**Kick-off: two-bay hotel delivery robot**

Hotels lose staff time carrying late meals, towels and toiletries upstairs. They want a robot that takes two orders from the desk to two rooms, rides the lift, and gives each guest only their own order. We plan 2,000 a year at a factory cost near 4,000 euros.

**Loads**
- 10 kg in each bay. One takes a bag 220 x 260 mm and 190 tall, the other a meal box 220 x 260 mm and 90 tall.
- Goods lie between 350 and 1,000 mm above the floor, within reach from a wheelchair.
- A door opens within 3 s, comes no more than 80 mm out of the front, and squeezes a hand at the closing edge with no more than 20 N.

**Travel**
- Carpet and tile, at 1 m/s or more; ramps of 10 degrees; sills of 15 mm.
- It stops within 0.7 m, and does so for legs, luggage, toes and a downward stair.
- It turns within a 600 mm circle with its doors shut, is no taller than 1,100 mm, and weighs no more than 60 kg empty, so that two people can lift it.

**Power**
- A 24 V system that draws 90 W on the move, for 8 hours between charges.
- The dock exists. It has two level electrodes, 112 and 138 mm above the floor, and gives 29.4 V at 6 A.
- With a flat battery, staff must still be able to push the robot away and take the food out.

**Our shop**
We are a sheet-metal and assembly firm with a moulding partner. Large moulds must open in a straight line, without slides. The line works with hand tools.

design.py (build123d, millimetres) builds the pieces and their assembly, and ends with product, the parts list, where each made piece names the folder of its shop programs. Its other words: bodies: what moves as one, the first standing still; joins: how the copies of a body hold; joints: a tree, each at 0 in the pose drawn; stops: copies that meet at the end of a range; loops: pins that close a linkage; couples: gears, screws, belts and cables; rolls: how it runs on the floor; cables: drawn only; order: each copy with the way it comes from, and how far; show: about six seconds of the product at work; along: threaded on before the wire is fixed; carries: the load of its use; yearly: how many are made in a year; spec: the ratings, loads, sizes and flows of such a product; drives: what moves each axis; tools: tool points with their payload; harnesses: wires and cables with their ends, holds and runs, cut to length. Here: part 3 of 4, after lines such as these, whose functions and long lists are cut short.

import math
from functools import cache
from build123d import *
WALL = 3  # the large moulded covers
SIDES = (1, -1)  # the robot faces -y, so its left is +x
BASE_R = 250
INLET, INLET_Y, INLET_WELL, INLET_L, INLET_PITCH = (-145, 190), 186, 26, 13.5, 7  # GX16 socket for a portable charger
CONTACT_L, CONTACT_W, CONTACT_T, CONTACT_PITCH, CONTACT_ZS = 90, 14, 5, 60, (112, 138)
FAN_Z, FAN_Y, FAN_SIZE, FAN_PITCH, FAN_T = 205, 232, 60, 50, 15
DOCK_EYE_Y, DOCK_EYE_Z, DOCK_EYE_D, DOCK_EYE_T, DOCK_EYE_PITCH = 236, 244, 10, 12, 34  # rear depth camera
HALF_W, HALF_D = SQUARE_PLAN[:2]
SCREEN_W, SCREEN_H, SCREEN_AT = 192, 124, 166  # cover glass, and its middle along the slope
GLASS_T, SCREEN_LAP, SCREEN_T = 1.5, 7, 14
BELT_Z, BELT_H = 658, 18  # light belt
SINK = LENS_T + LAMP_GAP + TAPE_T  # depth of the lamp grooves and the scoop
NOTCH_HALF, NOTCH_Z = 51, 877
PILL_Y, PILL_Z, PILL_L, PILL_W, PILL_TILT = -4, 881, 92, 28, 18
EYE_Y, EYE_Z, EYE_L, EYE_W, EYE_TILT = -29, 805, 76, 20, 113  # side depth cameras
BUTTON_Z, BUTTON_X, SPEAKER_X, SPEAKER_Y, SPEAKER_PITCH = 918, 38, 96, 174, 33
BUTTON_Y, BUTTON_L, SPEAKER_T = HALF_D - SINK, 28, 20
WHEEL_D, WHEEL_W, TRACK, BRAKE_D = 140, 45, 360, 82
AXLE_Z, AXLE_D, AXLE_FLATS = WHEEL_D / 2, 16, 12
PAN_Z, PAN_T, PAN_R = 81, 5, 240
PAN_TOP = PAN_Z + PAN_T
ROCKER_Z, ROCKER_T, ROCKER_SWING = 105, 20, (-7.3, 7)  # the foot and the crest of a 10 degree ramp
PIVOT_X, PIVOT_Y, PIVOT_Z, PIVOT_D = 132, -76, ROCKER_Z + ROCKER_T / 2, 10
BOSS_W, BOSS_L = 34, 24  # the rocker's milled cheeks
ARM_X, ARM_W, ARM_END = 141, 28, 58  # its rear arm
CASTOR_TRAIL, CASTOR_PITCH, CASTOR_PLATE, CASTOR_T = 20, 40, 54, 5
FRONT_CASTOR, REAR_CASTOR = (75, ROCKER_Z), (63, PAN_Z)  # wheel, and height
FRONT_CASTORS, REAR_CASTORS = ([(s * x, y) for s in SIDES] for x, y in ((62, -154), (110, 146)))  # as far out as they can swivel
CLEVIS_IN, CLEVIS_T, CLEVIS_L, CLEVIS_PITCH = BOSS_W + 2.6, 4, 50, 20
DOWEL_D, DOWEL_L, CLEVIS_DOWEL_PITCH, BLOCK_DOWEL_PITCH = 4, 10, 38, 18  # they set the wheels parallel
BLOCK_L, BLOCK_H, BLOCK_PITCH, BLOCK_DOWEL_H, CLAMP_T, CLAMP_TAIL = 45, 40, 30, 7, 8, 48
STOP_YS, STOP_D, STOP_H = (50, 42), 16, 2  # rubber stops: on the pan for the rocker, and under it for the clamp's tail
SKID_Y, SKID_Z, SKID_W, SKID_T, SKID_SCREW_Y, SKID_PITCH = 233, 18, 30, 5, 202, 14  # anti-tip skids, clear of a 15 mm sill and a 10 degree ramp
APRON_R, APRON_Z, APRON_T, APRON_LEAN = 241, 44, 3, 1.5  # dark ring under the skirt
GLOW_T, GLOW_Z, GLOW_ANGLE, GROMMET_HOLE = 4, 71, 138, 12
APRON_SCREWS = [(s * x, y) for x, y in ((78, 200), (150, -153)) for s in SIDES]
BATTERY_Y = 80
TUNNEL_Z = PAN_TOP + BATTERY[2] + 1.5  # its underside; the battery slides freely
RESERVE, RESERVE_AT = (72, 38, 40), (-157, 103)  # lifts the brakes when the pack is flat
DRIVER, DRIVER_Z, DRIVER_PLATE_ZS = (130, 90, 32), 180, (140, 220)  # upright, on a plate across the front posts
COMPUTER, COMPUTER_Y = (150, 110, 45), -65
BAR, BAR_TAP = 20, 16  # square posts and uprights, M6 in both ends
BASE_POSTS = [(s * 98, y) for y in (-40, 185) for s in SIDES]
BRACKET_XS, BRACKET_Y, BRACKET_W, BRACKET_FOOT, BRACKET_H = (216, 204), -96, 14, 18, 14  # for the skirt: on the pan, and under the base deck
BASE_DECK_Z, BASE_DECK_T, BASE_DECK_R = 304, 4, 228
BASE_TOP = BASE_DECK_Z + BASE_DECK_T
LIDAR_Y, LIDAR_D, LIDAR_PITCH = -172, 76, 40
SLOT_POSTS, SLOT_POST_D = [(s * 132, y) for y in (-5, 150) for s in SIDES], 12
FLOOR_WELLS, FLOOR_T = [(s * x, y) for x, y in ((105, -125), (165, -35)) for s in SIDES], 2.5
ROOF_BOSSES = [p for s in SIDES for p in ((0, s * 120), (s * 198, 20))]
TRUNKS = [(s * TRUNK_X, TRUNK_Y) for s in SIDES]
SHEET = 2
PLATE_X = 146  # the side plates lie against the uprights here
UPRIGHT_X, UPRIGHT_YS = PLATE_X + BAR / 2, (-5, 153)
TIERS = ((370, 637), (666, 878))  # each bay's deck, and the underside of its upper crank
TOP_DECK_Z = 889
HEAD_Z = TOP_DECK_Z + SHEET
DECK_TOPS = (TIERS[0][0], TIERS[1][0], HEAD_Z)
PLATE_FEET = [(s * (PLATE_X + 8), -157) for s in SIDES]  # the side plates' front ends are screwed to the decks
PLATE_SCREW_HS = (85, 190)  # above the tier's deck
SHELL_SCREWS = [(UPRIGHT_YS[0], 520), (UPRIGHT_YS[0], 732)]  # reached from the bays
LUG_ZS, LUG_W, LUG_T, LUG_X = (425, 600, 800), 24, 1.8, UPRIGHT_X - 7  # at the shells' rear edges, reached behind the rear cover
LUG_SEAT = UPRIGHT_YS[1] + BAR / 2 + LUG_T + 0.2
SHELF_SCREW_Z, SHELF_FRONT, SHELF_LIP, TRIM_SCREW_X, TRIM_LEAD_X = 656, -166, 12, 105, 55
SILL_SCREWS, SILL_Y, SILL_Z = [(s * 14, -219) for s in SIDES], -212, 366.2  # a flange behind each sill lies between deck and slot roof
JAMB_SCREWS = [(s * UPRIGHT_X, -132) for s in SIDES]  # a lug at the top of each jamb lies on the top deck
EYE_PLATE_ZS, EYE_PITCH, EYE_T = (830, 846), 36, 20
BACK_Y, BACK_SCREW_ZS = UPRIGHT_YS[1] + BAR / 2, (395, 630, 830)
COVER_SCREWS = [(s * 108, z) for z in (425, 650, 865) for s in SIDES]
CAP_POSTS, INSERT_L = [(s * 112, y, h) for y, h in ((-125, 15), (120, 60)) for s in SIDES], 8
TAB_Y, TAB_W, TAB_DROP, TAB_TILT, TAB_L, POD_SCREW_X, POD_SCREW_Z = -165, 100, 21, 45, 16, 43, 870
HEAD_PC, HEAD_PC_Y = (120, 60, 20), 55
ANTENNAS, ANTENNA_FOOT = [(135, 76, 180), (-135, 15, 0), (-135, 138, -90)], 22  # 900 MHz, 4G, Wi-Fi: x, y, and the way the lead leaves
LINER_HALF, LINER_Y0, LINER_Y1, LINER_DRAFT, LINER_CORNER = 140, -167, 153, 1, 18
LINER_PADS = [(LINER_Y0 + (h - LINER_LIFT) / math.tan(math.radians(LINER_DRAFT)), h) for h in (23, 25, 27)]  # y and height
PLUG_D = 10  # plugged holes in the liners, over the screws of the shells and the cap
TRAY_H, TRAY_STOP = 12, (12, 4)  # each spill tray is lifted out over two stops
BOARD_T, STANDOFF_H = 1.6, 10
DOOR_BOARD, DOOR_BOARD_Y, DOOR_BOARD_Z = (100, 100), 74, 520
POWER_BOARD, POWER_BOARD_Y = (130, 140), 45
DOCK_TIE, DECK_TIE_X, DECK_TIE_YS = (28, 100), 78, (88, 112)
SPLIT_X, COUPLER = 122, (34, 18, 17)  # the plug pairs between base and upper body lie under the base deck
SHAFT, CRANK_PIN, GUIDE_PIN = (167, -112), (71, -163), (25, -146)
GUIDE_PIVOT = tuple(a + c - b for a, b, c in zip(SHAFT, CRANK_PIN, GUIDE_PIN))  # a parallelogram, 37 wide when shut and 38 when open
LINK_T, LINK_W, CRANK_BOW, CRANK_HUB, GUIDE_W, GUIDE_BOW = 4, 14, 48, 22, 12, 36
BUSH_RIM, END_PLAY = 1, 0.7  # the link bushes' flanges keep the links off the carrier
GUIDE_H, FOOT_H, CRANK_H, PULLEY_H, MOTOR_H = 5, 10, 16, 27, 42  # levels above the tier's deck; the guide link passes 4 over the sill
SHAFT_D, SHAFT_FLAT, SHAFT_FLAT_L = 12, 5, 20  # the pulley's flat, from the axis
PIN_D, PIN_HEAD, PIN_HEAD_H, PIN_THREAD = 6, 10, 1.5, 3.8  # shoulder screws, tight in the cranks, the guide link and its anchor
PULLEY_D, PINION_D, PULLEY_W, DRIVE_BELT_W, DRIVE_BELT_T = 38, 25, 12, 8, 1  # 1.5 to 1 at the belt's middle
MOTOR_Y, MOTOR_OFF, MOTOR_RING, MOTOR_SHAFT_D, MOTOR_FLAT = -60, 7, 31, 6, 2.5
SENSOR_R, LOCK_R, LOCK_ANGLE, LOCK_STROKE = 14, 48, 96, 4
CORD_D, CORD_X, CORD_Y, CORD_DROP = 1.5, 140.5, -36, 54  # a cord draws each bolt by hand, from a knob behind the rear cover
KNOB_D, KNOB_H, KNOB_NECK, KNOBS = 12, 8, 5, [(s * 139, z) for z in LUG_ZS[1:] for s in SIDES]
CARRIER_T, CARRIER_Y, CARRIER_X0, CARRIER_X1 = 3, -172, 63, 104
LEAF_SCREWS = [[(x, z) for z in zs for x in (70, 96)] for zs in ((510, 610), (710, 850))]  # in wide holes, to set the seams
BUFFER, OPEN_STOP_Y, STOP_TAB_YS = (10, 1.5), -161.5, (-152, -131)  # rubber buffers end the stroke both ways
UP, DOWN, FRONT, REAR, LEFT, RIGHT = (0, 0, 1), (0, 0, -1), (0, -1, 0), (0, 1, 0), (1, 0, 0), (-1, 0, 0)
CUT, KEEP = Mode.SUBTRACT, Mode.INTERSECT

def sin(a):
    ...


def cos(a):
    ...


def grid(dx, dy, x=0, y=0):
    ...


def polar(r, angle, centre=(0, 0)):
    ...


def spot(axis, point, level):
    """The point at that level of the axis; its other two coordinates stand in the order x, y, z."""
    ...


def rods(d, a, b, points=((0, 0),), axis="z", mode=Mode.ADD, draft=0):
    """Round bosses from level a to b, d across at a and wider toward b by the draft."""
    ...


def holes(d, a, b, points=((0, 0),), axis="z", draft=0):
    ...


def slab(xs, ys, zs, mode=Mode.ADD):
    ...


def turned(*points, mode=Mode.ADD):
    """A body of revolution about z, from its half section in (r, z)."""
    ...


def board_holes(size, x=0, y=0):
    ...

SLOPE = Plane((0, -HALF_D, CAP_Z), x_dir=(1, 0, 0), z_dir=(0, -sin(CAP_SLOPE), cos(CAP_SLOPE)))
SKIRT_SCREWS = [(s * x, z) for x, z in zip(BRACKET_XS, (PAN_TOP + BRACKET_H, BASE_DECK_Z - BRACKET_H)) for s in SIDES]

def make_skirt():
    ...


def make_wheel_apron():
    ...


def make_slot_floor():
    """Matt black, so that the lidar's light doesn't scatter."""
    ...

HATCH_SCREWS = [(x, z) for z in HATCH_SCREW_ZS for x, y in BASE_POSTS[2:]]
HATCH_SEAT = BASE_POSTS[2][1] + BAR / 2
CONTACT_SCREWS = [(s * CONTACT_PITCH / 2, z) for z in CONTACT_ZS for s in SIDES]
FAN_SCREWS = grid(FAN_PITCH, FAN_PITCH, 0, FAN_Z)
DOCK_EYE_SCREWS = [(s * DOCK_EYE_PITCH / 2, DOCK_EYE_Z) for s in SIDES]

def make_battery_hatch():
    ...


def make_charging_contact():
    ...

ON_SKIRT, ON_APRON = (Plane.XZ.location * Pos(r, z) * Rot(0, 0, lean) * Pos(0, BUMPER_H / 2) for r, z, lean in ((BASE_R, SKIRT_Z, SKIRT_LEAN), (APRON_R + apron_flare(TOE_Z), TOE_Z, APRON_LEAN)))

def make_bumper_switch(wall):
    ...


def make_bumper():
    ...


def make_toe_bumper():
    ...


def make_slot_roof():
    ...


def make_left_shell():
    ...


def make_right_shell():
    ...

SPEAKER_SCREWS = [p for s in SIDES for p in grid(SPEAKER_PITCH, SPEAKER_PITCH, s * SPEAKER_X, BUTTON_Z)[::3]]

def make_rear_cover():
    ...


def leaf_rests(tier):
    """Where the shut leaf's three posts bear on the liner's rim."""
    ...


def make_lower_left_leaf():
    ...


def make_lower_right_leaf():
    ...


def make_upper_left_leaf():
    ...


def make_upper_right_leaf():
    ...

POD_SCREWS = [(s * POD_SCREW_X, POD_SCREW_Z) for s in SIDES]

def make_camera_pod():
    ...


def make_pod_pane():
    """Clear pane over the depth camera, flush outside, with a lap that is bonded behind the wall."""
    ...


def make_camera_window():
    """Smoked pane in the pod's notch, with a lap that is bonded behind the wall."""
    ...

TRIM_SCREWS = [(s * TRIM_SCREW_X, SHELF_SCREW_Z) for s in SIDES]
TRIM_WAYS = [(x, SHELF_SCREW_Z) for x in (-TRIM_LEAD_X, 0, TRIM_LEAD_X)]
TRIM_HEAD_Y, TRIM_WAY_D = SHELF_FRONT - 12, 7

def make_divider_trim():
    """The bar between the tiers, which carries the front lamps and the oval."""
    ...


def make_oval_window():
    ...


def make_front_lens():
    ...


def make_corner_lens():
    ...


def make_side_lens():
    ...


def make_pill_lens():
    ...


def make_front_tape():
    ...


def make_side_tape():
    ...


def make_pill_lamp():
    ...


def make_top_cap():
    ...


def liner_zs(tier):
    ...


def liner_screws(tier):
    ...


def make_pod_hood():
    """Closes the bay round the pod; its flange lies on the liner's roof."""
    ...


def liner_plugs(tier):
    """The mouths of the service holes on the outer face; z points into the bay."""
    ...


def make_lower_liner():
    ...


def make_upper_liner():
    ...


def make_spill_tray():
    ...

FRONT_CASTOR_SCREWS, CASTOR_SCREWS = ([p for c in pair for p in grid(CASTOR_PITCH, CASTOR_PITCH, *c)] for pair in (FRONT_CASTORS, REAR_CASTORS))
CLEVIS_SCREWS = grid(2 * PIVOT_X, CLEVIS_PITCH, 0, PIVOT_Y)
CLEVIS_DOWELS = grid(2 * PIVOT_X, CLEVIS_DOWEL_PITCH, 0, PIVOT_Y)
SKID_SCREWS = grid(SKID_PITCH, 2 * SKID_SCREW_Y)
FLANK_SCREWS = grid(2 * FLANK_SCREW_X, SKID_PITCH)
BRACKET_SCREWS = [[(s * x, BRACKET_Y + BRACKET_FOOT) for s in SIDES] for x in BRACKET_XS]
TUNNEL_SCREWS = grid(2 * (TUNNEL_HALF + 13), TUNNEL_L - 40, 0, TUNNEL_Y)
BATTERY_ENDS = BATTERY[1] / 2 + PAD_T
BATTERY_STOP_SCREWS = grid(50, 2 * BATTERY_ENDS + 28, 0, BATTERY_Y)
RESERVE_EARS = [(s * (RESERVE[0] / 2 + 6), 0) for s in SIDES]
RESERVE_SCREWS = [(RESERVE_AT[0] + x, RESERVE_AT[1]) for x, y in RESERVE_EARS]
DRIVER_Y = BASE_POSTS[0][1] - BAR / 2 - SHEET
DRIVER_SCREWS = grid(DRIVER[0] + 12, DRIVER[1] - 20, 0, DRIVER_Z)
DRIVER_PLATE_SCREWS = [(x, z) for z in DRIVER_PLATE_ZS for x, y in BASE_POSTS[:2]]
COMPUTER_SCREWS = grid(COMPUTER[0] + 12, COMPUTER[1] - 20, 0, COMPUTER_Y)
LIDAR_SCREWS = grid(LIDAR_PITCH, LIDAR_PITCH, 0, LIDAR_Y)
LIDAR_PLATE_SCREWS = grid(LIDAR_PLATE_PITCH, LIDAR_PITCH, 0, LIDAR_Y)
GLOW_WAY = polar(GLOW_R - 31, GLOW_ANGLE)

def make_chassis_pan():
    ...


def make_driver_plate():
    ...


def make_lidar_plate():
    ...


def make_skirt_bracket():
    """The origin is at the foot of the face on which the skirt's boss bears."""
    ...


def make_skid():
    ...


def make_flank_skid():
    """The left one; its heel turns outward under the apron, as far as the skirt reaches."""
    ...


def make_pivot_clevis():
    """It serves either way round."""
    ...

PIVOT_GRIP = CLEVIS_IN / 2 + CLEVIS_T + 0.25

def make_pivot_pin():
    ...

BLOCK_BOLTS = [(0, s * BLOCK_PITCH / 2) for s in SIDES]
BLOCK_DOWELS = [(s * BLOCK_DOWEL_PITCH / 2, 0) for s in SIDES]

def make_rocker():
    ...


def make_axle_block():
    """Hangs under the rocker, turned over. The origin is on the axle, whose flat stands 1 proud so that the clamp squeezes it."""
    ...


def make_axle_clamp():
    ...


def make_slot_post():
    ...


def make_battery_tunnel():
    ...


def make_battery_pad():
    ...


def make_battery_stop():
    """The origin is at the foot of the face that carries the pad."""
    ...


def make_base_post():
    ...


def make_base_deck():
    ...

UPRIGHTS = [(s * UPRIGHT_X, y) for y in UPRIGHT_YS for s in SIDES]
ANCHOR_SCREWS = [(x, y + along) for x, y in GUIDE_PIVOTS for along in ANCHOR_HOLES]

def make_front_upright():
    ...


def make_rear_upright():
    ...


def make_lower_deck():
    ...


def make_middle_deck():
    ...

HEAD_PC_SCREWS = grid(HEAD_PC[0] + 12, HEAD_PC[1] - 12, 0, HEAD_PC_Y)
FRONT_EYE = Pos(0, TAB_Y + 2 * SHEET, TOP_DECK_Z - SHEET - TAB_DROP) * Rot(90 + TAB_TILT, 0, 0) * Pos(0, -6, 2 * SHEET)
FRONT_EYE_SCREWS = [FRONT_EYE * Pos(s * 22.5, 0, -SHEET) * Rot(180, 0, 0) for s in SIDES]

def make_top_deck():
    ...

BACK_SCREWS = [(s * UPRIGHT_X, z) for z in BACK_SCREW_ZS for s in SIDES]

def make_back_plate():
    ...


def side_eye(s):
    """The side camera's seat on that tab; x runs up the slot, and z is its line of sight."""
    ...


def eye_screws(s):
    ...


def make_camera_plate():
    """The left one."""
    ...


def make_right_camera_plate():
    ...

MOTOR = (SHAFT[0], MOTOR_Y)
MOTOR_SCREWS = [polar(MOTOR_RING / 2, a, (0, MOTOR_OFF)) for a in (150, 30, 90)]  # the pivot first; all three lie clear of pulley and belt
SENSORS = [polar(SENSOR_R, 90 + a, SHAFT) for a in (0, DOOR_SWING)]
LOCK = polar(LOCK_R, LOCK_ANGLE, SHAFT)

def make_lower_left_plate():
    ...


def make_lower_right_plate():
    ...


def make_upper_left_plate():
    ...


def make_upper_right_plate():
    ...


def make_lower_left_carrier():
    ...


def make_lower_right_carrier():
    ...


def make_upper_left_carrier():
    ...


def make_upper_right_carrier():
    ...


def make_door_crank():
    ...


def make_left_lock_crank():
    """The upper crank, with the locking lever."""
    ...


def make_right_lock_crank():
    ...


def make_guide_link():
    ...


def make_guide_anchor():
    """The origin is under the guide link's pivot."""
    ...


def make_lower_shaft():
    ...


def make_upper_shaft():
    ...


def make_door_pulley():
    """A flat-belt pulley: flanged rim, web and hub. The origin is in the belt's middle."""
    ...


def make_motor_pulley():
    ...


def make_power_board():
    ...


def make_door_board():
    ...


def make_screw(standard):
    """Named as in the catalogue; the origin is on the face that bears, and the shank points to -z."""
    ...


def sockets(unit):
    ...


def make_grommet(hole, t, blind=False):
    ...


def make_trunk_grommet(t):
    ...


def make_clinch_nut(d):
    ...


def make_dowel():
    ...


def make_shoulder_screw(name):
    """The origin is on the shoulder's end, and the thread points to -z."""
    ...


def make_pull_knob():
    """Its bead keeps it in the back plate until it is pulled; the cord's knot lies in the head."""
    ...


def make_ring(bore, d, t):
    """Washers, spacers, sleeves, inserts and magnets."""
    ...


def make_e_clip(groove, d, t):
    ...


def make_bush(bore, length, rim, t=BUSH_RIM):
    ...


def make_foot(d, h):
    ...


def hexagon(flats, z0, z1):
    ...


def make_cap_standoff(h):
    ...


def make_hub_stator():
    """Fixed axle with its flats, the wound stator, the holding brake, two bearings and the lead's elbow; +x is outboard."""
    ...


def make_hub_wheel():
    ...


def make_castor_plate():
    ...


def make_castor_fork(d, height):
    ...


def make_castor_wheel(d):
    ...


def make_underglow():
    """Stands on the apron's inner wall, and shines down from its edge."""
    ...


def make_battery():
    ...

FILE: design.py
def make_network_coupler():
    with BuildPart() as coupler:
        Box(*COUPLER, align=(Align.CENTER, Align.CENTER, Align.MIN))
        fillet(coupler.edges().filter_by(Axis.X), 1)
        sockets("Network coupler")
    return coupler.part


def make_reserve_battery():
    with BuildPart() as pack:
        for length, height in ((RESERVE[0], RESERVE[2]), (RESERVE[0] + 22, SHEET)):
            with BuildSketch():
                RectangleRounded(length, RESERVE[1], 9)
            extrude(amount=height)
        holes(4.5, 0, SHEET, RESERVE_EARS)
        sockets("Reserve battery")
    return pack.part


def make_charging_socket():
    """GX16 with two pins; its collar seats on z = 0."""
    with BuildPart() as socket:
        turned((0, -9), (8, -9), (8, 0), (9.5, 0), (9.5, 1.5), (8, 1.5), (8, 7), (6.5, 7), (6.5, -3), (0, -3))
        rods(2.5, -INLET_L, 4, [(s * INLET_PITCH / 2, 0) for s in SIDES])
    return socket.part


def cased(name, size, screws, y, hole, margin=8):
    """An electronic unit in a finned case on a foot plate."""
    ears = [(u, v - y) for u, v in screws]
    with BuildPart() as unit:
        with BuildSketch():
            RectangleRounded(size[0], size[1], 3)
        extrude(amount=size[2])
        with BuildSketch():
            RectangleRounded(max(size[0], 2 * ears[0][0] + 10), max(size[1], 2 * ears[0][1] + 10), 3)
        extrude(amount=2)
        holes(hole, 0, 2, ears)
        with Locations((0, 0, size[2])), GridLocations(8, 0, int(size[0] / 8) - 2, 1):
            Box(4, size[1] - 2 * margin, 8, mode=CUT)
        sockets(name)
    return unit.part


def make_motor_driver():
    return cased("Motor driver", DRIVER, DRIVER_SCREWS, DRIVER_Z, 4.5, 22)


def make_navigation_computer():
    return cased("Navigation computer", COMPUTER, COMPUTER_SCREWS, COMPUTER_Y, 4.5)


def make_antenna():
    """Its lead leaves the foot toward +x."""
    with BuildPart() as whip:
        turned((0, 0), (ANTENNA_FOOT / 2, 0), (ANTENNA_FOOT / 2, 8), (5, 14), (3.5, 58), (2, 60), (0, 60))
    return whip.part


RADIO_SOCKETS, SMA_L = [(1, 15, 12), (-1, -15, 12), (-1, 15, 12)], 8  # side, y, z


def make_head_computer():
    with BuildPart() as computer:
        add(cased("Head computer", HEAD_PC, HEAD_PC_SCREWS, HEAD_PC_Y, 3.4))
        for s, y, z in RADIO_SOCKETS:
            rods(6.35, s * HEAD_PC[0] / 2, s * (HEAD_PC[0] / 2 + SMA_L), [(y, z)], "x")
    return computer.part


def make_dock_camera():
    """Its ears seat on z = 0, and it looks along +z."""
    with BuildPart() as camera:
        slab((-13, 13), (-7, 7), (-DOCK_EYE_T, 0))
        slab((-21, 21), (-4, 4), (-3, 0))
        rods(DOCK_EYE_D, 0, 10.5)
        holes(3.2, -3, 0, [(s * DOCK_EYE_PITCH / 2, 0) for s in SIDES])
        sockets("Dock camera")
    return camera.part


def make_lidar_base():
    with BuildPart() as base:
        turned((0, 0), (LIDAR_D / 2, 0), (LIDAR_D / 2, 22), (8, 22), (8, 26), (12, 26), (12, 29), (0, 29))
        holes(3, 0, 8, grid(LIDAR_PITCH, LIDAR_PITCH))
        sockets("Lidar base")
    return base.part


def make_lidar_head():
    with BuildPart() as head:
        turned((8.05, 22.1), (LIDAR_D / 2 - 1, 22.1), (LIDAR_D / 2 - 2, 39), (LIDAR_D / 2 - 4, 41), (0, 41), (0, 29.1), (12.1, 29.1), (12.1, 25.9), (8.05, 25.9))
        holes(10, -LIDAR_D / 2, -28, [(s * 12, 32) for s in SIDES], "y")  # laser and receiver
    return head.part


MOTOR_L, TERMINAL_H, TERMINAL_PITCH = 57.3, 6, 22
SENSOR_H, LOCK_D, LOCK_L = 16, 20, 42


def make_door_motor():
    """37 mm spur gearmotor; its face lies on z = 0 and its shaft points to +z."""
    with BuildPart() as motor:
        rods(37, 0, -26.5, [(0, MOTOR_OFF)])
        rods(34.5, -26.5, -MOTOR_L, [(0, MOTOR_OFF)])
        fillet(motor.edges().sort_by(Axis.Z)[0], 2)
        rods(10, -MOTOR_L, -MOTOR_L - 2.5, [(0, MOTOR_OFF)])
        rods(12, 0, 6)
        holes(MOTOR_SHAFT_D + 0.03, -6, 6)
        holes(3, 0, -4, MOTOR_SCREWS)
        with Locations([(s * TERMINAL_PITCH / 2, MOTOR_OFF, -MOTOR_L - TERMINAL_H / 2) for s in SIDES]):
            Box(0.5, 3, TERMINAL_H)
    return motor.part


def make_door_motor_shaft():
    with BuildPart() as shaft:
        rods(MOTOR_SHAFT_D - 0.03, -5.9, 21)
        chamfer(shaft.edges().sort_by(Axis.Z)[-1], 0.5)
        slab((-3, 3), (MOTOR_FLAT, 3), (9, 21), CUT)
    return shaft.part


def make_door_belt():
    span = MOTOR_Y - SHAFT[1]
    lean = math.degrees(math.asin((PULLEY_D - PINION_D) / 2 / span))
    with BuildPart() as belt:
        with BuildSketch():
            for more, mode in ((DRIVE_BELT_T, Mode.ADD), (0, CUT)):
                big, small = PULLEY_D / 2 + more, PINION_D / 2 + more
                Circle(big, mode=mode)
                with Locations((0, span)):
                    Circle(small, mode=mode)
                Polygon(polar(big, lean), polar(small, lean, (0, span)), polar(small, 180 - lean, (0, span)), polar(big, 180 - lean), align=None, mode=mode)
        extrude(amount=DRIVE_BELT_W / 2, both=True)
    return belt.part


def make_end_sensor():
    """Hall switch in an M5 barrel with a hexagon collar, which seats on z = 0."""
    with BuildPart() as sensor:
        rods(5, -5.5, SENSOR_H)
        hexagon(7, 0, 2.5)
    return sensor.part


def make_lock_solenoid():
    with BuildPart() as coil:
        hexagon(17, -5, 0)
        holes(12, -5, 0)
        turned((0, -LOCK_L), (LOCK_D / 2, -LOCK_L), (LOCK_D / 2, -5), (8, -5), (8, 0), (5, 0), (5, 2.4), (2.55, 2.4), (2.55, -10), (3.55, -10), (3.55, -20 - LOCK_STROKE), (0, -20 - LOCK_STROKE))
        holes(3, -LOCK_L, -20)  # for the release cord, with a bell mouth
        holes(3, 2 - LOCK_L, -LOCK_L, draft=45)
    return coil.part


def make_lock_bolt():
    """Its spring holds it out, in the crank's locking lever."""
    with BuildPart() as bolt:
        turned((0, -20), (3.5, -20), (3.5, -10), (2.5, -10), (2.5, 5.6), (1.8, 6.3), (0, 6.3))
    return bolt.part


FRONT_EYE_H, FRONT_EYE_T = 20, 25


def make_side_camera():
    with BuildPart() as camera:
        with BuildSketch():
            SlotOverall(EYE_L, EYE_W)
        extrude(amount=EYE_T)
        holes(9, EYE_T - 0.8, EYE_T, [(x, 0) for x in (-24, 4, 24)])
        holes(3, 0, 6, [(s * EYE_PITCH / 2, 0) for s in SIDES])
    return camera.part


def make_front_camera():
    with BuildPart() as camera:
        with BuildSketch():
            RectangleRounded(98, FRONT_EYE_H, 6)
        extrude(amount=FRONT_EYE_T)
        holes(11, FRONT_EYE_T - 1, FRONT_EYE_T, [(x, 0) for x in (-34, -12, 16, 34)])
        holes(3, 0, 6, [(s * 22.5, 0) for s in SIDES])
    return camera.part


def make_face_camera():
    with BuildPart() as camera:
        slab((-12, 12), (-7, 5), (0, 10))
        rods(9, 10, 17)
    return camera.part


def make_presence_sensor():
    with BuildPart() as sensor:
        slab((-10, 10), (-7, 7), (0, 2))
        slab((-5, 5), (-3, 3), (2, 5))
    return sensor.part


def make_touchscreen():
    with BuildPart() as screen:
        with BuildSketch():
            RectangleRounded(SCREEN_W, SCREEN_H, 6)
        extrude(amount=-GLASS_T)
        with BuildSketch():
            RectangleRounded(SCREEN_W - 2 * SCREEN_LAP, SCREEN_H - 2 * SCREEN_LAP, 3)
        extrude(amount=-SCREEN_T)
        sockets("Touchscreen")
    return screen.part


def make_speaker():
    """Its front lies on z = 0."""
    with BuildPart() as speaker:
        with BuildSketch():
            RectangleRounded(40, 40, 3.5)
        extrude(amount=-3)
        turned((0, -3), (18, -3), (13, -10), (15, -10), (15, -SPEAKER_T), (0, -SPEAKER_T))
        turned((0, 0), (17, 0), (6, -5), (3, -3), (0, -3), mode=CUT)
        holes(3.2, -3, 0, grid(SPEAKER_PITCH, SPEAKER_PITCH))
    return speaker.part


def make_fan_frame():
    with BuildPart() as frame:
        with BuildSketch():
            RectangleRounded(FAN_SIZE, FAN_SIZE, 4)
            Circle(FAN_SIZE / 2 - 1.5, mode=CUT)
        extrude(amount=FAN_T)
        for turn in (0, 90):
            Box(FAN_SIZE - 2, 3, 2, rotation=(0, 0, turn), align=(Align.CENTER, Align.CENTER, Align.MIN))
        turned((0, 0), (12, 0), (12, 2), (4, 2), (4, 8), (6, 8), (6, 11), (0, 11))
        holes(4.3, 0, FAN_T, grid(FAN_PITCH, FAN_PITCH))
    return frame.part


def make_fan_rotor():
    with BuildPart() as rotor:
        turned((4.05, 2.5), (12, 2.5), (12, 14), (0, 14), (0, 11.1), (6.1, 11.1), (6.1, 7.9), (4.05, 7.9))
        with Locations((0, 0, 8.5)), PolarLocations(18.5, 7):
            Box(17, 12, 1, rotation=(40, 0, 0))
    return rotor.part

def make_button_body(name, collar, collar_h):
    """A switch for a 16 mm panel hole; its collar seats on z = 0."""
    with BuildPart() as body:
        turned((0, -BUTTON_L), (7, -BUTTON_L), (7, -12), (8, -12), (8, 0), (collar / 2, 0), (collar / 2 - 0.5, collar_h), (6.05, collar_h), (6.05, -2), (6.8, -2), (6.8, -8), (0, -8))
        sockets(name)
    return body.part


def make_push_button():
    with BuildPart() as button:
        turned((0, -5.5), (6.7, -5.5), (6.7, -2), (6, -2), (6, 2), (5.7, 2.3), (0, 2.3))
    return button.part


def make_stop_head():
    with BuildPart() as head:
        turned((0, -4), (6.7, -4), (6.7, -2), (6, -2), (6, 9.5), (15, 9.5), (15, 18), (0, 18))
        fillet(head.edges().filter_by(GeomType.CIRCLE).sort_by(Axis.Z)[-1], 5)
    return head.part


def make_button_nut():
    with BuildPart() as nut:
        hexagon(19, -WALL - 3, -WALL)
        holes(16, -10, 0)
    return nut.part


# ================================================================ places
def seat(point, way=UP):
    """The place of a round part whose +z (a screw's head) points that way."""
    return Plane(point, z_dir=way).location


def seats(points, level, way):
    axis = "xyz"[[abs(v) for v in way].index(1)]
    return [seat(spot(axis, p, level), way) for p in points]


def both_sides(points, x, outward):
    return [place for s in SIDES for place in seats(points, s * x, (s * outward, 0, 0))]


DOORS = [(tier, s) for tier in (0, 1) for s in SIDES]
DOOR_NAMES = ["Lower left", "Lower right", "Upper left", "Upper right"]
HANDED = list(enumerate(zip(SIDES, ("left", "right")), 1))
OVER = Rot(0, 180, 0)
HANDS = (Location(), OVER)


def at_doors(*stations, handed=False):
    """For each door in turn, the places of (point, level, turned over). A level counts from the deck, or from the upper crank if it is a list."""
    return [Pos(s * x, y, TIERS[tier][1] + h[0] if isinstance(h, list) else TIERS[tier][0] + h) * HANDS[s < 0 if handed else over] for tier, s in DOORS for (x, y), h, over in stations]


def on_sides(x, y, z, tilt):
    return [Plane((s * x, y, z), x_dir=(0, cos(tilt), sin(tilt)), z_dir=(s, 0, 0)).location for s in SIDES]


WHEELS = [Pos(s * TRACK / 2, 0, AXLE_Z) * Rot(0, 0, 90 - 90 * s) for s in SIDES]
PIVOTS = [Pos(s * PIVOT_X, PIVOT_Y, PIVOT_Z) for s in SIDES]
BELTS = [Pos(0, 0, BELT_Z) * hand for hand in HANDS]
SCREEN = SLOPE.location * Pos(0, SCREEN_AT, 0)
SIDE_EYES = [side_eye(s) for s in SIDES]
BATTERY_STOPS = [Pos(0, BATTERY_Y + s * BATTERY_ENDS, PAN_TOP) * Rot(0, 0, 90 - 90 * s) for s in SIDES]
BOARD_X = PLATE_X - SHEET + STANDOFF_H
HANGING = Pos(0, COMPUTER_Y, BASE_DECK_Z) * OVER
REARWARD, FORWARD = Rot(-90, 0, 0), Rot(90, 0, 0)
BUTTONS = [Pos(x, BUTTON_Y, BUTTON_Z) * REARWARD for x in (0, -BUTTON_X, BUTTON_X)]
INLET_SEAT = Pos(spot("y", INLET, INLET_Y)) * REARWARD
CLAMP_Z = AXLE_Z - AXLE_FLATS / 2 - CLAMP_T
FACE_Z = NOTCH_Z + 6
ALL_LEAF_SCREWS = [(s * x, z) for tier, s in DOORS for x, z in LEAF_SCREWS[tier]]
BAY_FLOORS = [Pos(0, LINER_Y0, liner_zs(tier)[0] + WALL) * Rot(LINER_DRAFT, 0, 0) for tier in (0, 1)]
UNITS = {
    "Battery": [Pos(0, BATTERY_Y, PAN_TOP)],
    "Reserve battery": [Pos(*RESERVE_AT, PAN_TOP)],
    "Motor driver": [Pos(0, DRIVER_Y, DRIVER_Z) * FORWARD],
    "Dock camera": [Pos(0, DOCK_EYE_Y, DOCK_EYE_Z) * REARWARD],
    "Navigation computer": [HANGING],
    "Network coupler": [Pos(COUPLER[0] / 2 - SPLIT_X, DECK_TIE_YS[1], BASE_DECK_Z) * OVER],
    "Head computer": [Pos(0, HEAD_PC_Y, HEAD_Z)],
    "Lidar base": [Pos(0, LIDAR_Y, BASE_TOP)],
    "Touchscreen": [SCREEN],
    "Stop switch": BUTTONS[:1],
    "Button switch": BUTTONS[1:2],
    "Release switch": BUTTONS[2:],
}

# Machine screws come with a patch of thread-lock
SCREWS = {
    "Castor screw": ("ISO7380 M5x10", seats(CASTOR_SCREWS, PAN_Z - CASTOR_T, DOWN)),
    "Front castor screw": ("ISO7380 M5x16", seats(FRONT_CASTOR_SCREWS, ROCKER_Z - CASTOR_T, DOWN)),
    "Skid screw": ("ISO7380 M5x10", seats(SKID_SCREWS + FLANK_SCREWS, PAN_Z - SKID_T - 1, DOWN)),  # on washers, so that the tips stay under the battery's way
    "Apron screw": ("ISO7380 M4x8", seats(APRON_SCREWS, PAN_Z - APRON_T, DOWN)),
    "Clevis screw": ("ISO7380 M5x10", seats(CLEVIS_SCREWS, PAN_TOP + CLEVIS_T, UP)),
    "Axle bolt": ("ISO4762 M6x65", seats([(s * ARM_X, y) for s in SIDES for x, y in BLOCK_BOLTS], CLAMP_Z, DOWN)),
    "Driver plate screw": ("ISO7380 M4x12", seats(DRIVER_PLATE_SCREWS, DRIVER_Y, FRONT)),
    "Driver screw": ("ISO7380 M4x6", seats(DRIVER_SCREWS, DRIVER_Y - 2, FRONT)),
    "Pan screw": ("ISO7380 M4x6", seats(TUNNEL_SCREWS + BATTERY_STOP_SCREWS + RESERVE_SCREWS, PAN_TOP + SHEET, UP)),
    "Bracket screw": ("ISO7380 M4x6", seats(BRACKET_SCREWS[0], PAN_TOP + SHEET, UP) + seats(BRACKET_SCREWS[1], BASE_DECK_Z - SHEET, DOWN)),
    "Base post screw": ("ISO7380 M6x16", seats(BASE_POSTS, PAN_Z, DOWN) + seats(BASE_POSTS, BASE_TOP, UP)),
    "Slot post screw": ("ISO7380 M6x12", seats(SLOT_POSTS, BASE_DECK_Z, DOWN) + seats(SLOT_POSTS, TIERS[0][0], UP)),
    "Computer screw": ("ISO7380 M4x6", seats(COMPUTER_SCREWS, BASE_DECK_Z - 2, DOWN)),
    "Lidar screw": ("ISO7380 M3x12", seats(LIDAR_SCREWS, BASE_DECK_Z - SHEET, DOWN)),
    "Lidar plate screw": ("ISO7380 M4x8", seats(LIDAR_PLATE_SCREWS, BASE_DECK_Z - SHEET, DOWN)),
    "Floor screw": ("ISO7380 M4x8", seats(FLOOR_WELLS, BASE_TOP + WALL, UP)),
    "Skirt screw": ("TAPPING 4.2x16", seats(SKIRT_SCREWS, BRACKET_Y + SHEET, REAR)),
    "Hatch screw": ("ISO7380 M4x12", seats(HATCH_SCREWS, HATCH_SEAT + WALL, REAR)),
    "Contact screw": ("ISO7380 M4x8", seats(CONTACT_SCREWS, BASE_R + 1 - WALL, FRONT)),
    "Fan screw": ("TAPPING 3.5x25", seats(FAN_SCREWS, FAN_Y - FAN_T, FRONT)),
    "Dock camera screw": ("TAPPING 2.9x9.5", seats(DOCK_EYE_SCREWS, DOCK_EYE_Y - 3, FRONT)),
    "Board screw": ("ISO7380 M3x6", seats(board_holes(POWER_BOARD, 0, POWER_BOARD_Y), TUNNEL_Z + STANDOFF_H + BOARD_T, UP) + both_sides(board_holes(DOOR_BOARD, DOOR_BOARD_Y, DOOR_BOARD_Z), BOARD_X + BOARD_T, 1)),
    "Upright screw": ("ISO7380 M6x16", seats(UPRIGHTS, TIERS[0][0] - SHEET, DOWN) + seats(UPRIGHTS, HEAD_Z, UP)),
    "Middle deck screw": ("ISO7380 M4x12", both_sides([(y, SHELF_SCREW_Z) for y in UPRIGHT_YS], PLATE_X - SHEET, -1)),
    "Plate screw": ("ISO7380 M4x12", [seat((s * (PLATE_X - SHEET), y, TIERS[tier][0] + h), (-s, 0, 0)) for tier, s in DOORS for y in UPRIGHT_YS for h in PLATE_SCREW_HS]),
    "Foot screw": ("ISO7380 M3x6", seats(PLATE_FEET, DECK_TOPS[0] + SHEET, UP) + seats(PLATE_FEET, HEAD_Z, UP)),
    "Middle foot screw": ("ISO7380 M3x8", seats(PLATE_FEET, DECK_TOPS[1] + SHEET, UP)),
    "Roof screw": ("TAPPING 3.5x13", seats(ROOF_BOSSES, TIERS[0][0], UP)),
    "Sill screw": ("TAPPING 3.5x13", seats(SILL_SCREWS, TIERS[0][0], UP)),
    "Jamb screw": ("ISO7380 M4x6", seats(JAMB_SCREWS, HEAD_Z + LUG_T + 0.2, UP)),
    "Motor screw": ("ISO7380 M3x5", at_doors(*[((MOTOR[0] + x, MOTOR[1] + y), MOTOR_H - SHEET, True) for x, y in MOTOR_SCREWS])),
    "Crank screw": ("ISO7380 M4x8", at_doors((SHAFT, CRANK_H - 1, True), (SHAFT, [LINK_T + 1], False))),
    "Anchor screw": ("ISO7380 M4x10", at_doors(*[(p, LINK_T + 1, False) for p in ANCHOR_SCREWS[:2]])),
    "Pulley screw": ("ISO4026 M4x8", [p * REARWARD for p in at_doors(((MOTOR[0], MOTOR_Y + MOTOR_FLAT + 8), PULLEY_H, False))]),
    "Leaf screw": ("TAPPING 2.9x9.5", seats(ALL_LEAF_SCREWS, CARRIER_Y + 0.5, REAR)),
    "Trim screw": ("ISO10642 M3x16", seats(TRIM_SCREWS, TRIM_HEAD_Y, FRONT)),
    "Camera screw": ("ISO7380 M3x6", FRONT_EYE_SCREWS + eye_screws(1) + eye_screws(-1)),
    "Camera plate screw": ("ISO7380 M4x12", both_sides([(UPRIGHT_YS[0], z) for z in EYE_PLATE_ZS], PLATE_X + BAR + SHEET, 1)),
    "Pod screw": ("TAPPING 3.5x13", seats(POD_SCREWS, TAB_Y + SHEET, REAR)),
    "Head computer screw": ("ISO7380 M3x6", seats(HEAD_PC_SCREWS, HEAD_Z + 2, UP)),
    "Shell screw": ("TAPPING 4.2x32", both_sides(SHELL_SCREWS, PLATE_X - SHEET, -1)),
    "Lug screw": ("ISO7380 M4x10", seats([(s * UPRIGHT_X, z) for s in SIDES for z in LUG_ZS], LUG_SEAT, REAR)),
    "Cap screw": ("ISO7380 M4x8", seats([p[:2] for p in CAP_POSTS], TOP_DECK_Z, DOWN)),
    "Back plate screw": ("ISO7380 M4x12", seats(BACK_SCREWS, BACK_Y + SHEET, REAR)),
    "Liner screw": ("TAPPING 3.5x9.5", seats(liner_screws(0) + liner_screws(1), BACK_Y + SHEET, REAR)),
    "Speaker screw": ("TAPPING 2.9x9.5", seats(SPEAKER_SCREWS, SPEAKER_Y - 3, FRONT)),
    "Cover screw": ("ISO7380 M4x8", seats(COVER_SCREWS, BACK_Y + SHEET + WALL, REAR)),
}


def copies(piece, places):
    return [place * piece for place in places]


def screws(name):
    return copies(make_screw(SCREWS[name][0]), SCREWS[name][1])


def standing(points, z):
    return [Pos(x, y, z) for x, y in points]


def castor_wheels(d, castors):
    return copies(make_castor_wheel(d), [Pos(x, y + CASTOR_TRAIL, d / 2) * hand for x, y in castors for hand in HANDS])


if __name__ == "__main__":
    assembly = Compound(children=[
        Location() * make_chassis_pan(),  # Chassis pan-1
        *copies(make_castor_plate(), standing(FRONT_CASTORS, ROCKER_Z)),  # Front castor plate
        *copies(make_castor_fork(*FRONT_CASTOR), standing(FRONT_CASTORS, ROCKER_Z)),  # Front castor fork
        *castor_wheels(FRONT_CASTOR[0], FRONT_CASTORS),  # Front castor wheel
        *copies(make_castor_plate(), standing(REAR_CASTORS, PAN_Z)),  # Castor plate
        *copies(make_castor_fork(*REAR_CASTOR), standing(REAR_CASTORS, PAN_Z)),  # Castor fork
        *castor_wheels(REAR_CASTOR[0], REAR_CASTORS),  # Castor wheel
        Location() * make_wheel_apron(),  # Wheel apron-1
        Location() * make_bumper_switch(ON_APRON),  # Toe switch-1
        Location() * make_toe_bumper(),  # Toe bumper-1
        Location() * make_underglow(),  # Underglow-1
        Pos(*GLOW_WAY, PAN_Z) * make_grommet(GROMMET_HOLE, PAN_T),  # Pan grommet-1
        *copies(make_flank_skid(), [Rot(0, 0, turn) for turn in (0, 180)]),  # Flank skid
        *copies(make_skid(), [Rot(0, 0, turn) for turn in (0, 180)]),  # Skid
        *copies(make_pivot_clevis(), [Pos(s * PIVOT_X, PIVOT_Y, PAN_TOP) for s in SIDES]),  # Pivot clevis
        *copies(make_dowel(), standing(CLEVIS_DOWELS, PAN_Z) + standing([(s * ARM_X + x, y) for s in SIDES for x, y in BLOCK_DOWELS], ROCKER_Z - DOWEL_L / 2)),  # Dowel
        *copies(make_foot(STOP_D, STOP_H), [seat((s * ARM_X, y, z), way) for s in SIDES for y, z, way in zip(STOP_YS, (PAN_TOP, PAN_Z), (DOWN, UP))]),  # Arm stop
        *copies(make_rocker(), [p * hand for p, hand in zip(PIVOTS, HANDS)]),  # Rocker
        *copies(make_bush(10, 10, 18), [p * seat((t * BOSS_W / 2, 0, 0), (t, 0, 0)) for p in PIVOTS for t in SIDES]),  # Arm bush
        *copies(make_ring(5.3, 10, 1), seats(SKID_SCREWS + FLANK_SCREWS, PAN_Z - SKID_T, DOWN)),  # Skid washer
        *copies(make_pivot_pin(), [p * Rot(0, 90, 0) for p in PIVOTS]),  # Pivot pin
        *copies(make_e_clip(8, 16, 1), [p * Plane((t * PIVOT_GRIP, 0, 0), x_dir=DOWN, z_dir=(t, 0, 0)).location for p in PIVOTS for t in SIDES]),  # Pivot clip
        *copies(make_axle_block(), [Pos(s * ARM_X, 0, AXLE_Z) * OVER for s in SIDES]),  # Axle block
        *copies(make_axle_clamp(), [Pos(s * ARM_X, 0, CLAMP_Z) for s in SIDES]),  # Axle clamp
        *copies(make_hub_stator(), WHEELS),  # Hub stator
        *copies(make_hub_wheel(), WHEELS),  # Hub wheel
        UNITS["Motor driver"][0] * make_motor_driver(),  # Motor driver-1
        Location() * make_driver_plate(),  # Driver plate-1
        *copies(make_clinch_nut(4), seats(DRIVER_SCREWS, DRIVER_Y + SHEET, REAR)),  # Driver nut
        Location() * make_battery_tunnel(),  # Battery tunnel-1
        *copies(make_battery_pad(), [p * Pos(0, 0, 13) * REARWARD for p in BATTERY_STOPS]),  # Battery pad
        UNITS["Battery"][0] * make_battery(),  # Battery-1
        UNITS["Reserve battery"][0] * make_reserve_battery(),  # Reserve battery-1
        *copies(make_battery_stop(), BATTERY_STOPS),  # Battery stop
        *copies(make_ring(3, 4.2, STANDOFF_H), seats(board_holes(POWER_BOARD, 0, POWER_BOARD_Y), TUNNEL_Z, UP) + both_sides(board_holes(DOOR_BOARD, DOOR_BOARD_Y, DOOR_BOARD_Z), PLATE_X - SHEET, 1)),  # Board standoff
        Pos(0, POWER_BOARD_Y, TUNNEL_Z + STANDOFF_H) * make_power_board(),  # Power board-1
        *copies(make_base_post(), standing(BASE_POSTS, 0)),  # Base post
        Location() * make_base_deck(),  # Base deck-1
        *copies(make_trunk_grommet(BASE_DECK_T), standing(TRUNKS, BASE_DECK_Z)),  # Base grommet
        *copies(make_slot_post(), standing(SLOT_POSTS, BASE_TOP)),  # Slot post
        HANGING * make_navigation_computer(),  # Navigation computer-1
        UNITS["Network coupler"][0] * make_network_coupler(),  # Network coupler-1
        UNITS["Lidar base"][0] * make_lidar_base(),  # Lidar base-1
        UNITS["Lidar base"][0] * make_lidar_head(),  # Lidar head-1
        Location() * make_lidar_plate(),  # Lidar plate-1
        *copies(make_ring(3.2, 7, BASE_DECK_T), standing(LIDAR_SCREWS, BASE_DECK_Z)),  # Lidar spacer
        *copies(make_skirt_bracket(), [Pos(s * x, BRACKET_Y, z) * hand for x, z, hand in zip(BRACKET_XS, (PAN_TOP, BASE_DECK_Z), HANDS) for s in SIDES]),  # Skirt bracket
        Location() * make_skirt(),  # Skirt-1
        Location() * make_slot_floor(),  # Slot floor-1
        Location() * make_bumper_switch(ON_SKIRT),  # Bumper switch-1
        Location() * make_bumper(),  # Bumper-1
        Location() * make_battery_hatch(),  # Battery hatch-1
        *copies(make_charging_contact(), [Pos(0, BASE_R + 1, z) * REARWARD for z in CONTACT_ZS]),  # Charging contact
        *copies(make_ring(4.2, 6, WALL), seats(CONTACT_SCREWS, BASE_R + 1, FRONT)),  # Contact sleeve
        INLET_SEAT * make_charging_socket(),  # Charging socket-1
        Pos(0, FAN_Y, FAN_Z) * FORWARD * make_fan_frame(),  # Fan frame-1
        Pos(0, FAN_Y, FAN_Z) * FORWARD * make_fan_rotor(),  # Fan rotor-1
        UNITS["Dock camera"][0] * make_dock_camera(),  # Dock camera-1
        Location() * make_slot_roof(),  # Slot roof-1
        Location() * make_lower_deck(),  # Lower deck-1
        *copies(make_trunk_grommet(SHEET), standing(TRUNKS, TIERS[0][0] - SHEET)),  # Deck grommet
        *copies(make_front_upright(), standing(UPRIGHTS[:2], 0)),  # Front upright
        *copies(make_rear_upright(), standing(UPRIGHTS[2:], 0)),  # Rear upright
        Location() * make_middle_deck(),  # Middle deck-1
        *copies(make_grommet(TRIM_WAY_D, SHEET), seats(TRIM_WAYS, SHELF_FRONT, REAR)),  # Lip grommet
        Location() * make_top_deck(),  # Top deck-1
        *copies(make_clinch_nut(3), seats(TRIM_SCREWS, SHELF_FRONT + SHEET, REAR) + seats(HEAD_PC_SCREWS, TOP_DECK_Z, DOWN)),  # Deck nut
        *copies(make_clinch_nut(4), seats(JAMB_SCREWS, TOP_DECK_Z, DOWN)),  # Jamb nut
        Location() * make_back_plate(),  # Back plate-1
        *copies(make_clinch_nut(4), seats(COVER_SCREWS, BACK_Y, FRONT)),  # Cover nut
        Location() * make_lower_left_plate(),  # Lower left plate-1
        Location() * make_lower_right_plate(),  # Lower right plate-1
        Location() * make_upper_left_plate(),  # Upper left plate-1
        Location() * make_upper_right_plate(),  # Upper right plate-1
        *copies(make_clinch_nut(3), [p for z in (DECK_TOPS[1] - SHEET, HEAD_Z - SHEET, DECK_TOPS[0]) for p in seats(PLATE_FEET, z - SHEET, DOWN)]),  # Foot nut
        *copies(make_foot(*BUFFER), [p * Rot(0, 90, 0) for p in at_doors(*[((PLATE_X - SHEET, OPEN_STOP_Y), h, False) for h in (CRANK_H + LINK_T / 2, [LINK_T / 2])], handed=True)]),  # Crank buffer
        *copies(make_bush(SHAFT_D, 9, 20), at_doors((SHAFT, MOTOR_H - SHEET, True), (SHAFT, [-1], False))),  # Shaft bush
        *copies(make_lower_shaft(), at_doors((SHAFT, CRANK_H + LINK_T, False))[:2]),  # Lower shaft
        *copies(make_upper_shaft(), at_doors((SHAFT, CRANK_H + LINK_T, False))[2:]),  # Upper shaft
        *copies(make_door_pulley(), at_doors((SHAFT, PULLEY_H, False))),  # Door pulley
        *copies(make_ring(0, 4, 2), at_doors((SENSORS[0], PULLEY_H + PULLEY_W / 2, False))),  # Magnet
        *copies(make_door_motor(), at_doors((MOTOR, MOTOR_H, True))),  # Door motor
        *copies(make_door_motor_shaft(), at_doors((MOTOR, MOTOR_H, True))),  # Door motor shaft
        *copies(make_motor_pulley(), at_doors((MOTOR, PULLEY_H, False))),  # Motor pulley
        *copies(make_door_belt(), at_doors((SHAFT, PULLEY_H, False))),  # Door belt
        *copies(make_end_sensor(), at_doors(*[(p, MOTOR_H, False) for p in SENSORS])),  # End sensor
        *copies(make_lock_solenoid(), at_doors((LOCK, [-1 - SHEET], False))),  # Lock solenoid
        *copies(make_lock_bolt(), at_doors((LOCK, [-1 - SHEET], False))),  # Lock bolt
        *copies(make_grommet(TRIM_WAY_D, SHEET), [seat((s * PLATE_X, CORD_Y, TIERS[tier][1] - CORD_DROP), (-s, 0, 0)) for tier, s in DOORS]),  # Cord grommet
        *copies(make_pull_knob(), seats(KNOBS, BACK_Y + SHEET, REAR)),  # Pull knob
        *copies(make_door_crank(), at_doors((SHAFT, CRANK_H + LINK_T / 2, False), handed=True)),  # Door crank
        *copies(make_left_lock_crank(), at_doors((SHAFT, [LINK_T / 2], False))[::2]),  # Left lock crank
        *copies(make_right_lock_crank(), at_doors((SHAFT, [LINK_T / 2], False))[1::2]),  # Right lock crank
        *copies(make_ring(4.3, 12, 1), at_doors((SHAFT, CRANK_H, True), (SHAFT, [LINK_T], False))),  # Crank washer
        *copies(make_guide_link(), at_doors((GUIDE_PIVOT, GUIDE_H + LINK_T / 2, False), handed=True)),  # Guide link
        *copies(make_guide_anchor(), at_doors((GUIDE_PIVOT, 0, False))),  # Guide anchor
        *copies(make_ring(4.3, 12, 1), at_doors(*[(p, LINK_T, False) for p in ANCHOR_SCREWS[:2]])),  # Anchor washer
        *copies(make_clinch_nut(4), at_doors(*[(p, -SHEET, True) for p in ANCHOR_SCREWS[:2]])),  # Anchor nut
        *copies(make_bush(PIN_D, 4, 12), at_doors((CRANK_PIN, FOOT_H + CARRIER_T, False), (CRANK_PIN, [LINK_T + BUSH_RIM], True), (GUIDE_PIN, FOOT_H, True), (GUIDE_PIVOT, GUIDE_H, True))),  # Link bush
        *copies(make_shoulder_screw("Link screw"), at_doors((CRANK_PIN, [LINK_T], False), (GUIDE_PIN, GUIDE_H + LINK_T, False))),  # Link screw
        *copies(make_shoulder_screw("Long link screw"), at_doors((CRANK_PIN, CRANK_H, True))),  # Long link screw
        *copies(make_shoulder_screw("Guide screw"), at_doors((GUIDE_PIVOT, LINK_T, False))),  # Guide screw
        Location() * make_lower_left_carrier(),  # Lower left carrier-1
        Location() * make_lower_right_carrier(),  # Lower right carrier-1
        Location() * make_upper_left_carrier(),  # Upper left carrier-1
        Location() * make_upper_right_carrier(),  # Upper right carrier-1
        Location() * make_lower_left_leaf(),  # Lower left leaf-1
        Location() * make_lower_right_leaf(),  # Lower right leaf-1
        Location() * make_upper_left_leaf(),  # Upper left leaf-1
        Location() * make_upper_right_leaf(),  # Upper right leaf-1
        *copies(make_ring(3.2, 7, 0.5), seats(ALL_LEAF_SCREWS, CARRIER_Y, REAR)),  # Leaf washer
        *copies(make_foot(*BUFFER), seats([(s * x, z) for tier, s in DOORS for x, z in leaf_rests(tier)], LINER_Y0 - BUFFER[1], FRONT)),  # Leaf buffer
        *copies(make_door_board(), [Plane((s * BOARD_X, DOOR_BOARD_Y, DOOR_BOARD_Z), x_dir=(0, s, 0), z_dir=(s, 0, 0)).location for s in SIDES]),  # Door board
        Location() * make_divider_trim(),  # Divider trim-1
        *copies(make_front_tape(), BELTS),  # Front tape
        *copies(make_front_lens(), BELTS),  # Front lens
        Pos(0, SINK - HALF_D, BELT_Z) * FORWARD * make_presence_sensor(),  # Presence sensor-1
        Location() * make_oval_window(),  # Oval window-1
        FRONT_EYE * make_front_camera(),  # Front camera-1
        Pos(0, TAB_Y, FACE_Z) * FORWARD * make_face_camera(),  # Face camera-1
        Location() * make_camera_pod(),  # Camera pod-1
        Location() * make_camera_window(),  # Camera window-1
        Location() * make_pod_pane(),  # Pod pane-1
        Location() * make_camera_plate(),  # Camera plate-1
        Location() * make_right_camera_plate(),  # Right camera plate-1
        *copies(make_side_camera(), SIDE_EYES),  # Side camera
        UNITS["Head computer"][0] * make_head_computer(),  # Head computer-1
        *copies(make_antenna(), [Pos(x, y, HEAD_Z) * Rot(0, 0, turn) for x, y, turn in ANTENNAS]),  # Antenna
        Location() * make_left_shell(),  # Left shell-1
        Location() * make_right_shell(),  # Right shell-1
        *copies(make_side_tape(), BELTS),  # Side tape
        *copies(make_side_lens(), BELTS),  # Side lens

        *copies(make_corner_lens(), BELTS),  # Corner lens
        *copies(make_pill_lamp(), on_sides(HALF_W - SINK, PILL_Y, PILL_Z, PILL_TILT)),  # Pill lamp
        *copies(make_pill_lens(), on_sides(HALF_W - SINK, PILL_Y, PILL_Z, PILL_TILT)),  # Pill lens
        Location() * make_top_cap(),  # Top cap-1
        SCREEN * make_touchscreen(),  # Touchscreen-1
        *copies(make_ring(4, 5, -INSERT_L), [seat((x, y, HEAD_Z + h), DOWN) for x, y, h in CAP_POSTS]),  # Cap insert
        *copies(make_cap_standoff(CAP_POSTS[0][2]), [Pos(x, y, HEAD_Z) for x, y, h in CAP_POSTS[:2]]),  # Front standoff
        *copies(make_cap_standoff(CAP_POSTS[2][2]), [Pos(x, y, HEAD_Z) for x, y, h in CAP_POSTS[2:]]),  # Rear standoff
        *copies(make_foot(25, LINER_PADS[0][1]), [Pos(0, LINER_PADS[0][0], deck) * OVER for deck, crank in TIERS]),  # Sill pad
        *copies(make_foot(25, LINER_PADS[1][1]), at_doors(((85, LINER_PADS[1][0]), 0, True))),  # Front liner pad
        *copies(make_foot(25, LINER_PADS[2][1]), at_doors(((85, LINER_PADS[2][0]), 0, True))),  # Rear liner pad
        Location() * make_lower_liner(),  # Lower liner-1
        Location() * make_upper_liner(),  # Upper liner-1
        Location() * make_pod_hood(),  # Pod hood-1
        *copies(make_grommet(PLUG_D, WALL, True), [p.location for tier in (0, 1) for p in liner_plugs(tier)]),  # Liner plug
        *copies(make_spill_tray(), [floor * Pos(0, 163, 0) for floor in BAY_FLOORS]),  # Spill tray
        *copies(make_foot(*TRAY_STOP), [floor * Pos(s * 80, 8, 0) * OVER for floor in BAY_FLOORS for s in SIDES]),  # Tray stop
        Location() * make_rear_cover(),  # Rear cover-1
        *copies(make_speaker(), [Pos(s * SPEAKER_X, SPEAKER_Y, BUTTON_Z) * REARWARD for s in SIDES]),  # Speaker
        BUTTONS[0] * make_button_body("Stop switch", 20, 5),  # Stop switch-1
        BUTTONS[0] * make_stop_head(),  # Stop head-1
        BUTTONS[1] * make_button_body("Button switch", 18, 2),  # Button switch-1
        BUTTONS[1] * make_push_button(),  # Push button-1
        BUTTONS[2] * make_button_body("Release switch", 18, 2),  # Release switch-1
        BUTTONS[2] * make_push_button(),  # Release button-1
        *copies(make_button_nut(), [*BUTTONS, INLET_SEAT]),  # Button nut
        *screws("Castor screw"),  # Castor screw
        *screws("Apron screw"),  # Apron screw
        *screws("Clevis screw"),  # Clevis screw
        *screws("Axle bolt"),  # Axle bolt
        *screws("Skid screw"),  # Skid screw
        *screws("Front castor screw"),  # Front castor screw
        *screws("Bracket screw"),  # Bracket screw
        *screws("Floor screw"),  # Floor screw
        *screws("Lidar plate screw"),  # Lidar plate screw
        *screws("Anchor screw"),  # Anchor screw
        *screws("Driver plate screw"),  # Driver plate screw
        *screws("Driver screw"),  # Driver screw
        *screws("Sill screw"),  # Sill screw
        *screws("Jamb screw"),  # Jamb screw
        *screws("Dock camera screw"),  # Dock camera screw
        *screws("Pan screw"),  # Pan screw
        *screws("Base post screw"),  # Base post screw
        *screws("Slot post screw"),  # Slot post screw
        *screws("Computer screw"),  # Computer screw
        *screws("Lidar screw"),  # Lidar screw
        *screws("Skirt screw"),  # Skirt screw
        *screws("Hatch screw"),  # Hatch screw
        *screws("Contact screw"),  # Contact screw
        *screws("Fan screw"),  # Fan screw
        *screws("Board screw"),  # Board screw
        *screws("Upright screw"),  # Upright screw
        *screws("Middle deck screw"),  # Middle deck screw
        *screws("Plate screw"),  # Plate screw
        *screws("Foot screw"),  # Foot screw
        *screws("Middle foot screw"),  # Middle foot screw
        *screws("Roof screw"),  # Roof screw
        *screws("Motor screw"),  # Motor screw
        *screws("Crank screw"),  # Crank screw
        *screws("Pulley screw"),  # Pulley screw
        *screws("Leaf screw"),  # Leaf screw
        *screws("Trim screw"),  # Trim screw
        *screws("Camera screw"),  # Camera screw
        *screws("Camera plate screw"),  # Camera plate screw
        *screws("Pod screw"),  # Pod screw
        *screws("Head computer screw"),  # Head computer screw
        *screws("Shell screw"),  # Shell screw
        *screws("Lug screw"),  # Lug screw
        *screws("Cap screw"),  # Cap screw
        *screws("Back plate screw"),  # Back plate screw
        *screws("Liner screw"),  # Liner screw
        *screws("Speaker screw"),  # Speaker screw
        *screws("Cover screw"),  # Cover screw
    ])


# ================================================================ wiring
# Rails, from the 24 V 35 Ah battery (30 A) through the power board:
#   DRIVE  24 V, 12.5 A, fuse 20 A, through the stop relay, precharged through 15 ohm: the motor driver, both hub motors and their brakes
#   DOORS  24 V, 2.2 A, from DRIVE through the stop button's transistor and a fuse of 3 A: door motors and locks, one bay at a time
#   +24V   2.5 A, fuse 5 A, through the power button's transistor, which also switches off under 21 V, before the pack trips; from it, each behind its own fuse:
#     LOGIC    1.3 A, fuse 2 A: navigation computer, and the door boards' 5 V converters (0.75 A to lamps and sensors)
#     HEAD_12V 1.5 A, fuse 2.5 A: head computer with screen, cameras, radios and speakers;  AUX_12V 0.45 A, fuse 0.75 A: fan, underglow
#   RELEASE_24V 0.4 A, fuse 0.75 A, from the pack or the reserve battery, each through a diode: lifts the brakes while the release button is held
#   CHARGE 29.4 V, 6 A from the dock, and INLET, 4 A from a portable charger, each through a diode, then a fuse of 10 A; the pack ends the charge
# The robot takes 66 W standing and 90 W driving, so nine tenths of the pack's 840 Wh last 8.4 hours on the move.
# Who reaches whom:
#   hub motors, their brakes, Hall sensors and encoders: motor driver, by "Left hub" and "Right hub"
#   both bumpers: the driver's stop inputs, by "Bumper", "Toe" and "Edges"; release button: its release input, by "Head" and "Drive control"
#   stop button: at once the driver's stop input, by "Head" and "Drive control", and DOORS; a second later the relay, whereupon the brakes fall in
#   power button: the transistor's gate, by "Head"
#   door motors, locks, bolt contacts and end sensors: the door board of their side, by "... door"; door boards: CAN and supplies, by "... trunk"
#   the pack's charge, current and temperature: CAN, by "Battery data"; the dock's voltage and the relay's state: navigation computer, by "Computer"
#   lidar and dock camera: navigation computer; other cameras and screen: head computer, by USB; the two computers: by "Network"
#   fan and underglow: AUX_12V, by "Fan" and "Underglow"
# The trunks, "Head" and "Network" belong to the upper body; each meets its "... link" in a plug pair or coupler behind the battery hatch.
BUS_PINS = ["LOGIC", "GND", "CANH", "CANL"]
TRUNK_PINS = [*BUS_PINS, "DOORS"]
POWER_PINS = {
    "J1": ["GND", "BAT"],
    "J2": ["GND", "DRIVE"],
    "J3": ["GND", "CHARGE"],
    "J4": ["RELEASE", "GND", "CANH", "CANL", "STOP_A", "STOP_B"],
    "J5": [*BUS_PINS, "DOCKED", "DRIVE_ON"],
    "J6": TRUNK_PINS,
    "J7": TRUNK_PINS,
    "J8": ["HEAD_12V", "GND", "STOP_24V", "STOP_A", "STOP_B", "GND", "POWER", "PACK_OK", "RELEASE_24V", "RELEASE"],
    "J9": ["AUX_12V", "GND"],
    "J10": ["AUX_12V", "GND"],
    "J11": BUS_PINS[1:],
    "J12": ["GND", "INLET"],
    "J13": ["RESERVE", "GND"],
}
DOOR_PINS = {
    "J1": TRUNK_PINS,
    **{f"J{n + 1}": [f"M{n}A", f"M{n}B", "VM", f"LOCK{n}", f"BOLTED{n}", "GND", "OUT_5V", f"SHUT{n}", "GND", "OUT_5V", f"OPEN{n}", "GND"] for n in (1, 2)},
    "J4": ["OUT_5V", "SIDE", "GND"],
    "J5": ["OUT_5V", "FRONT", "GND"],
    "J6": ["OUT_5V", "SDA", "SCL", "GND"],
    "J7": ["OUT_5V", "PILL", "GND"],
}
# The door board's sockets: what they serve, where they stand along the edge, and on which (1: the upper).
DOOR_SOCKETS = {"J1": ("Trunk", 15, -1), "J2": ("Lower door", -15, -1), "J3": ("Upper door", 1, 1), "J4": ("Belt lamp", 21, 1), "J5": ("Front lamp", -20, 1), "J6": ("Presence", -33, 1), "J7": ("Pill lamp", 33, 1)}
HUB_CORES = [(net, f"{colour} 1 mm2", 6.3) for net, colour in zip("UVW", ("yellow", "green", "blue"))]
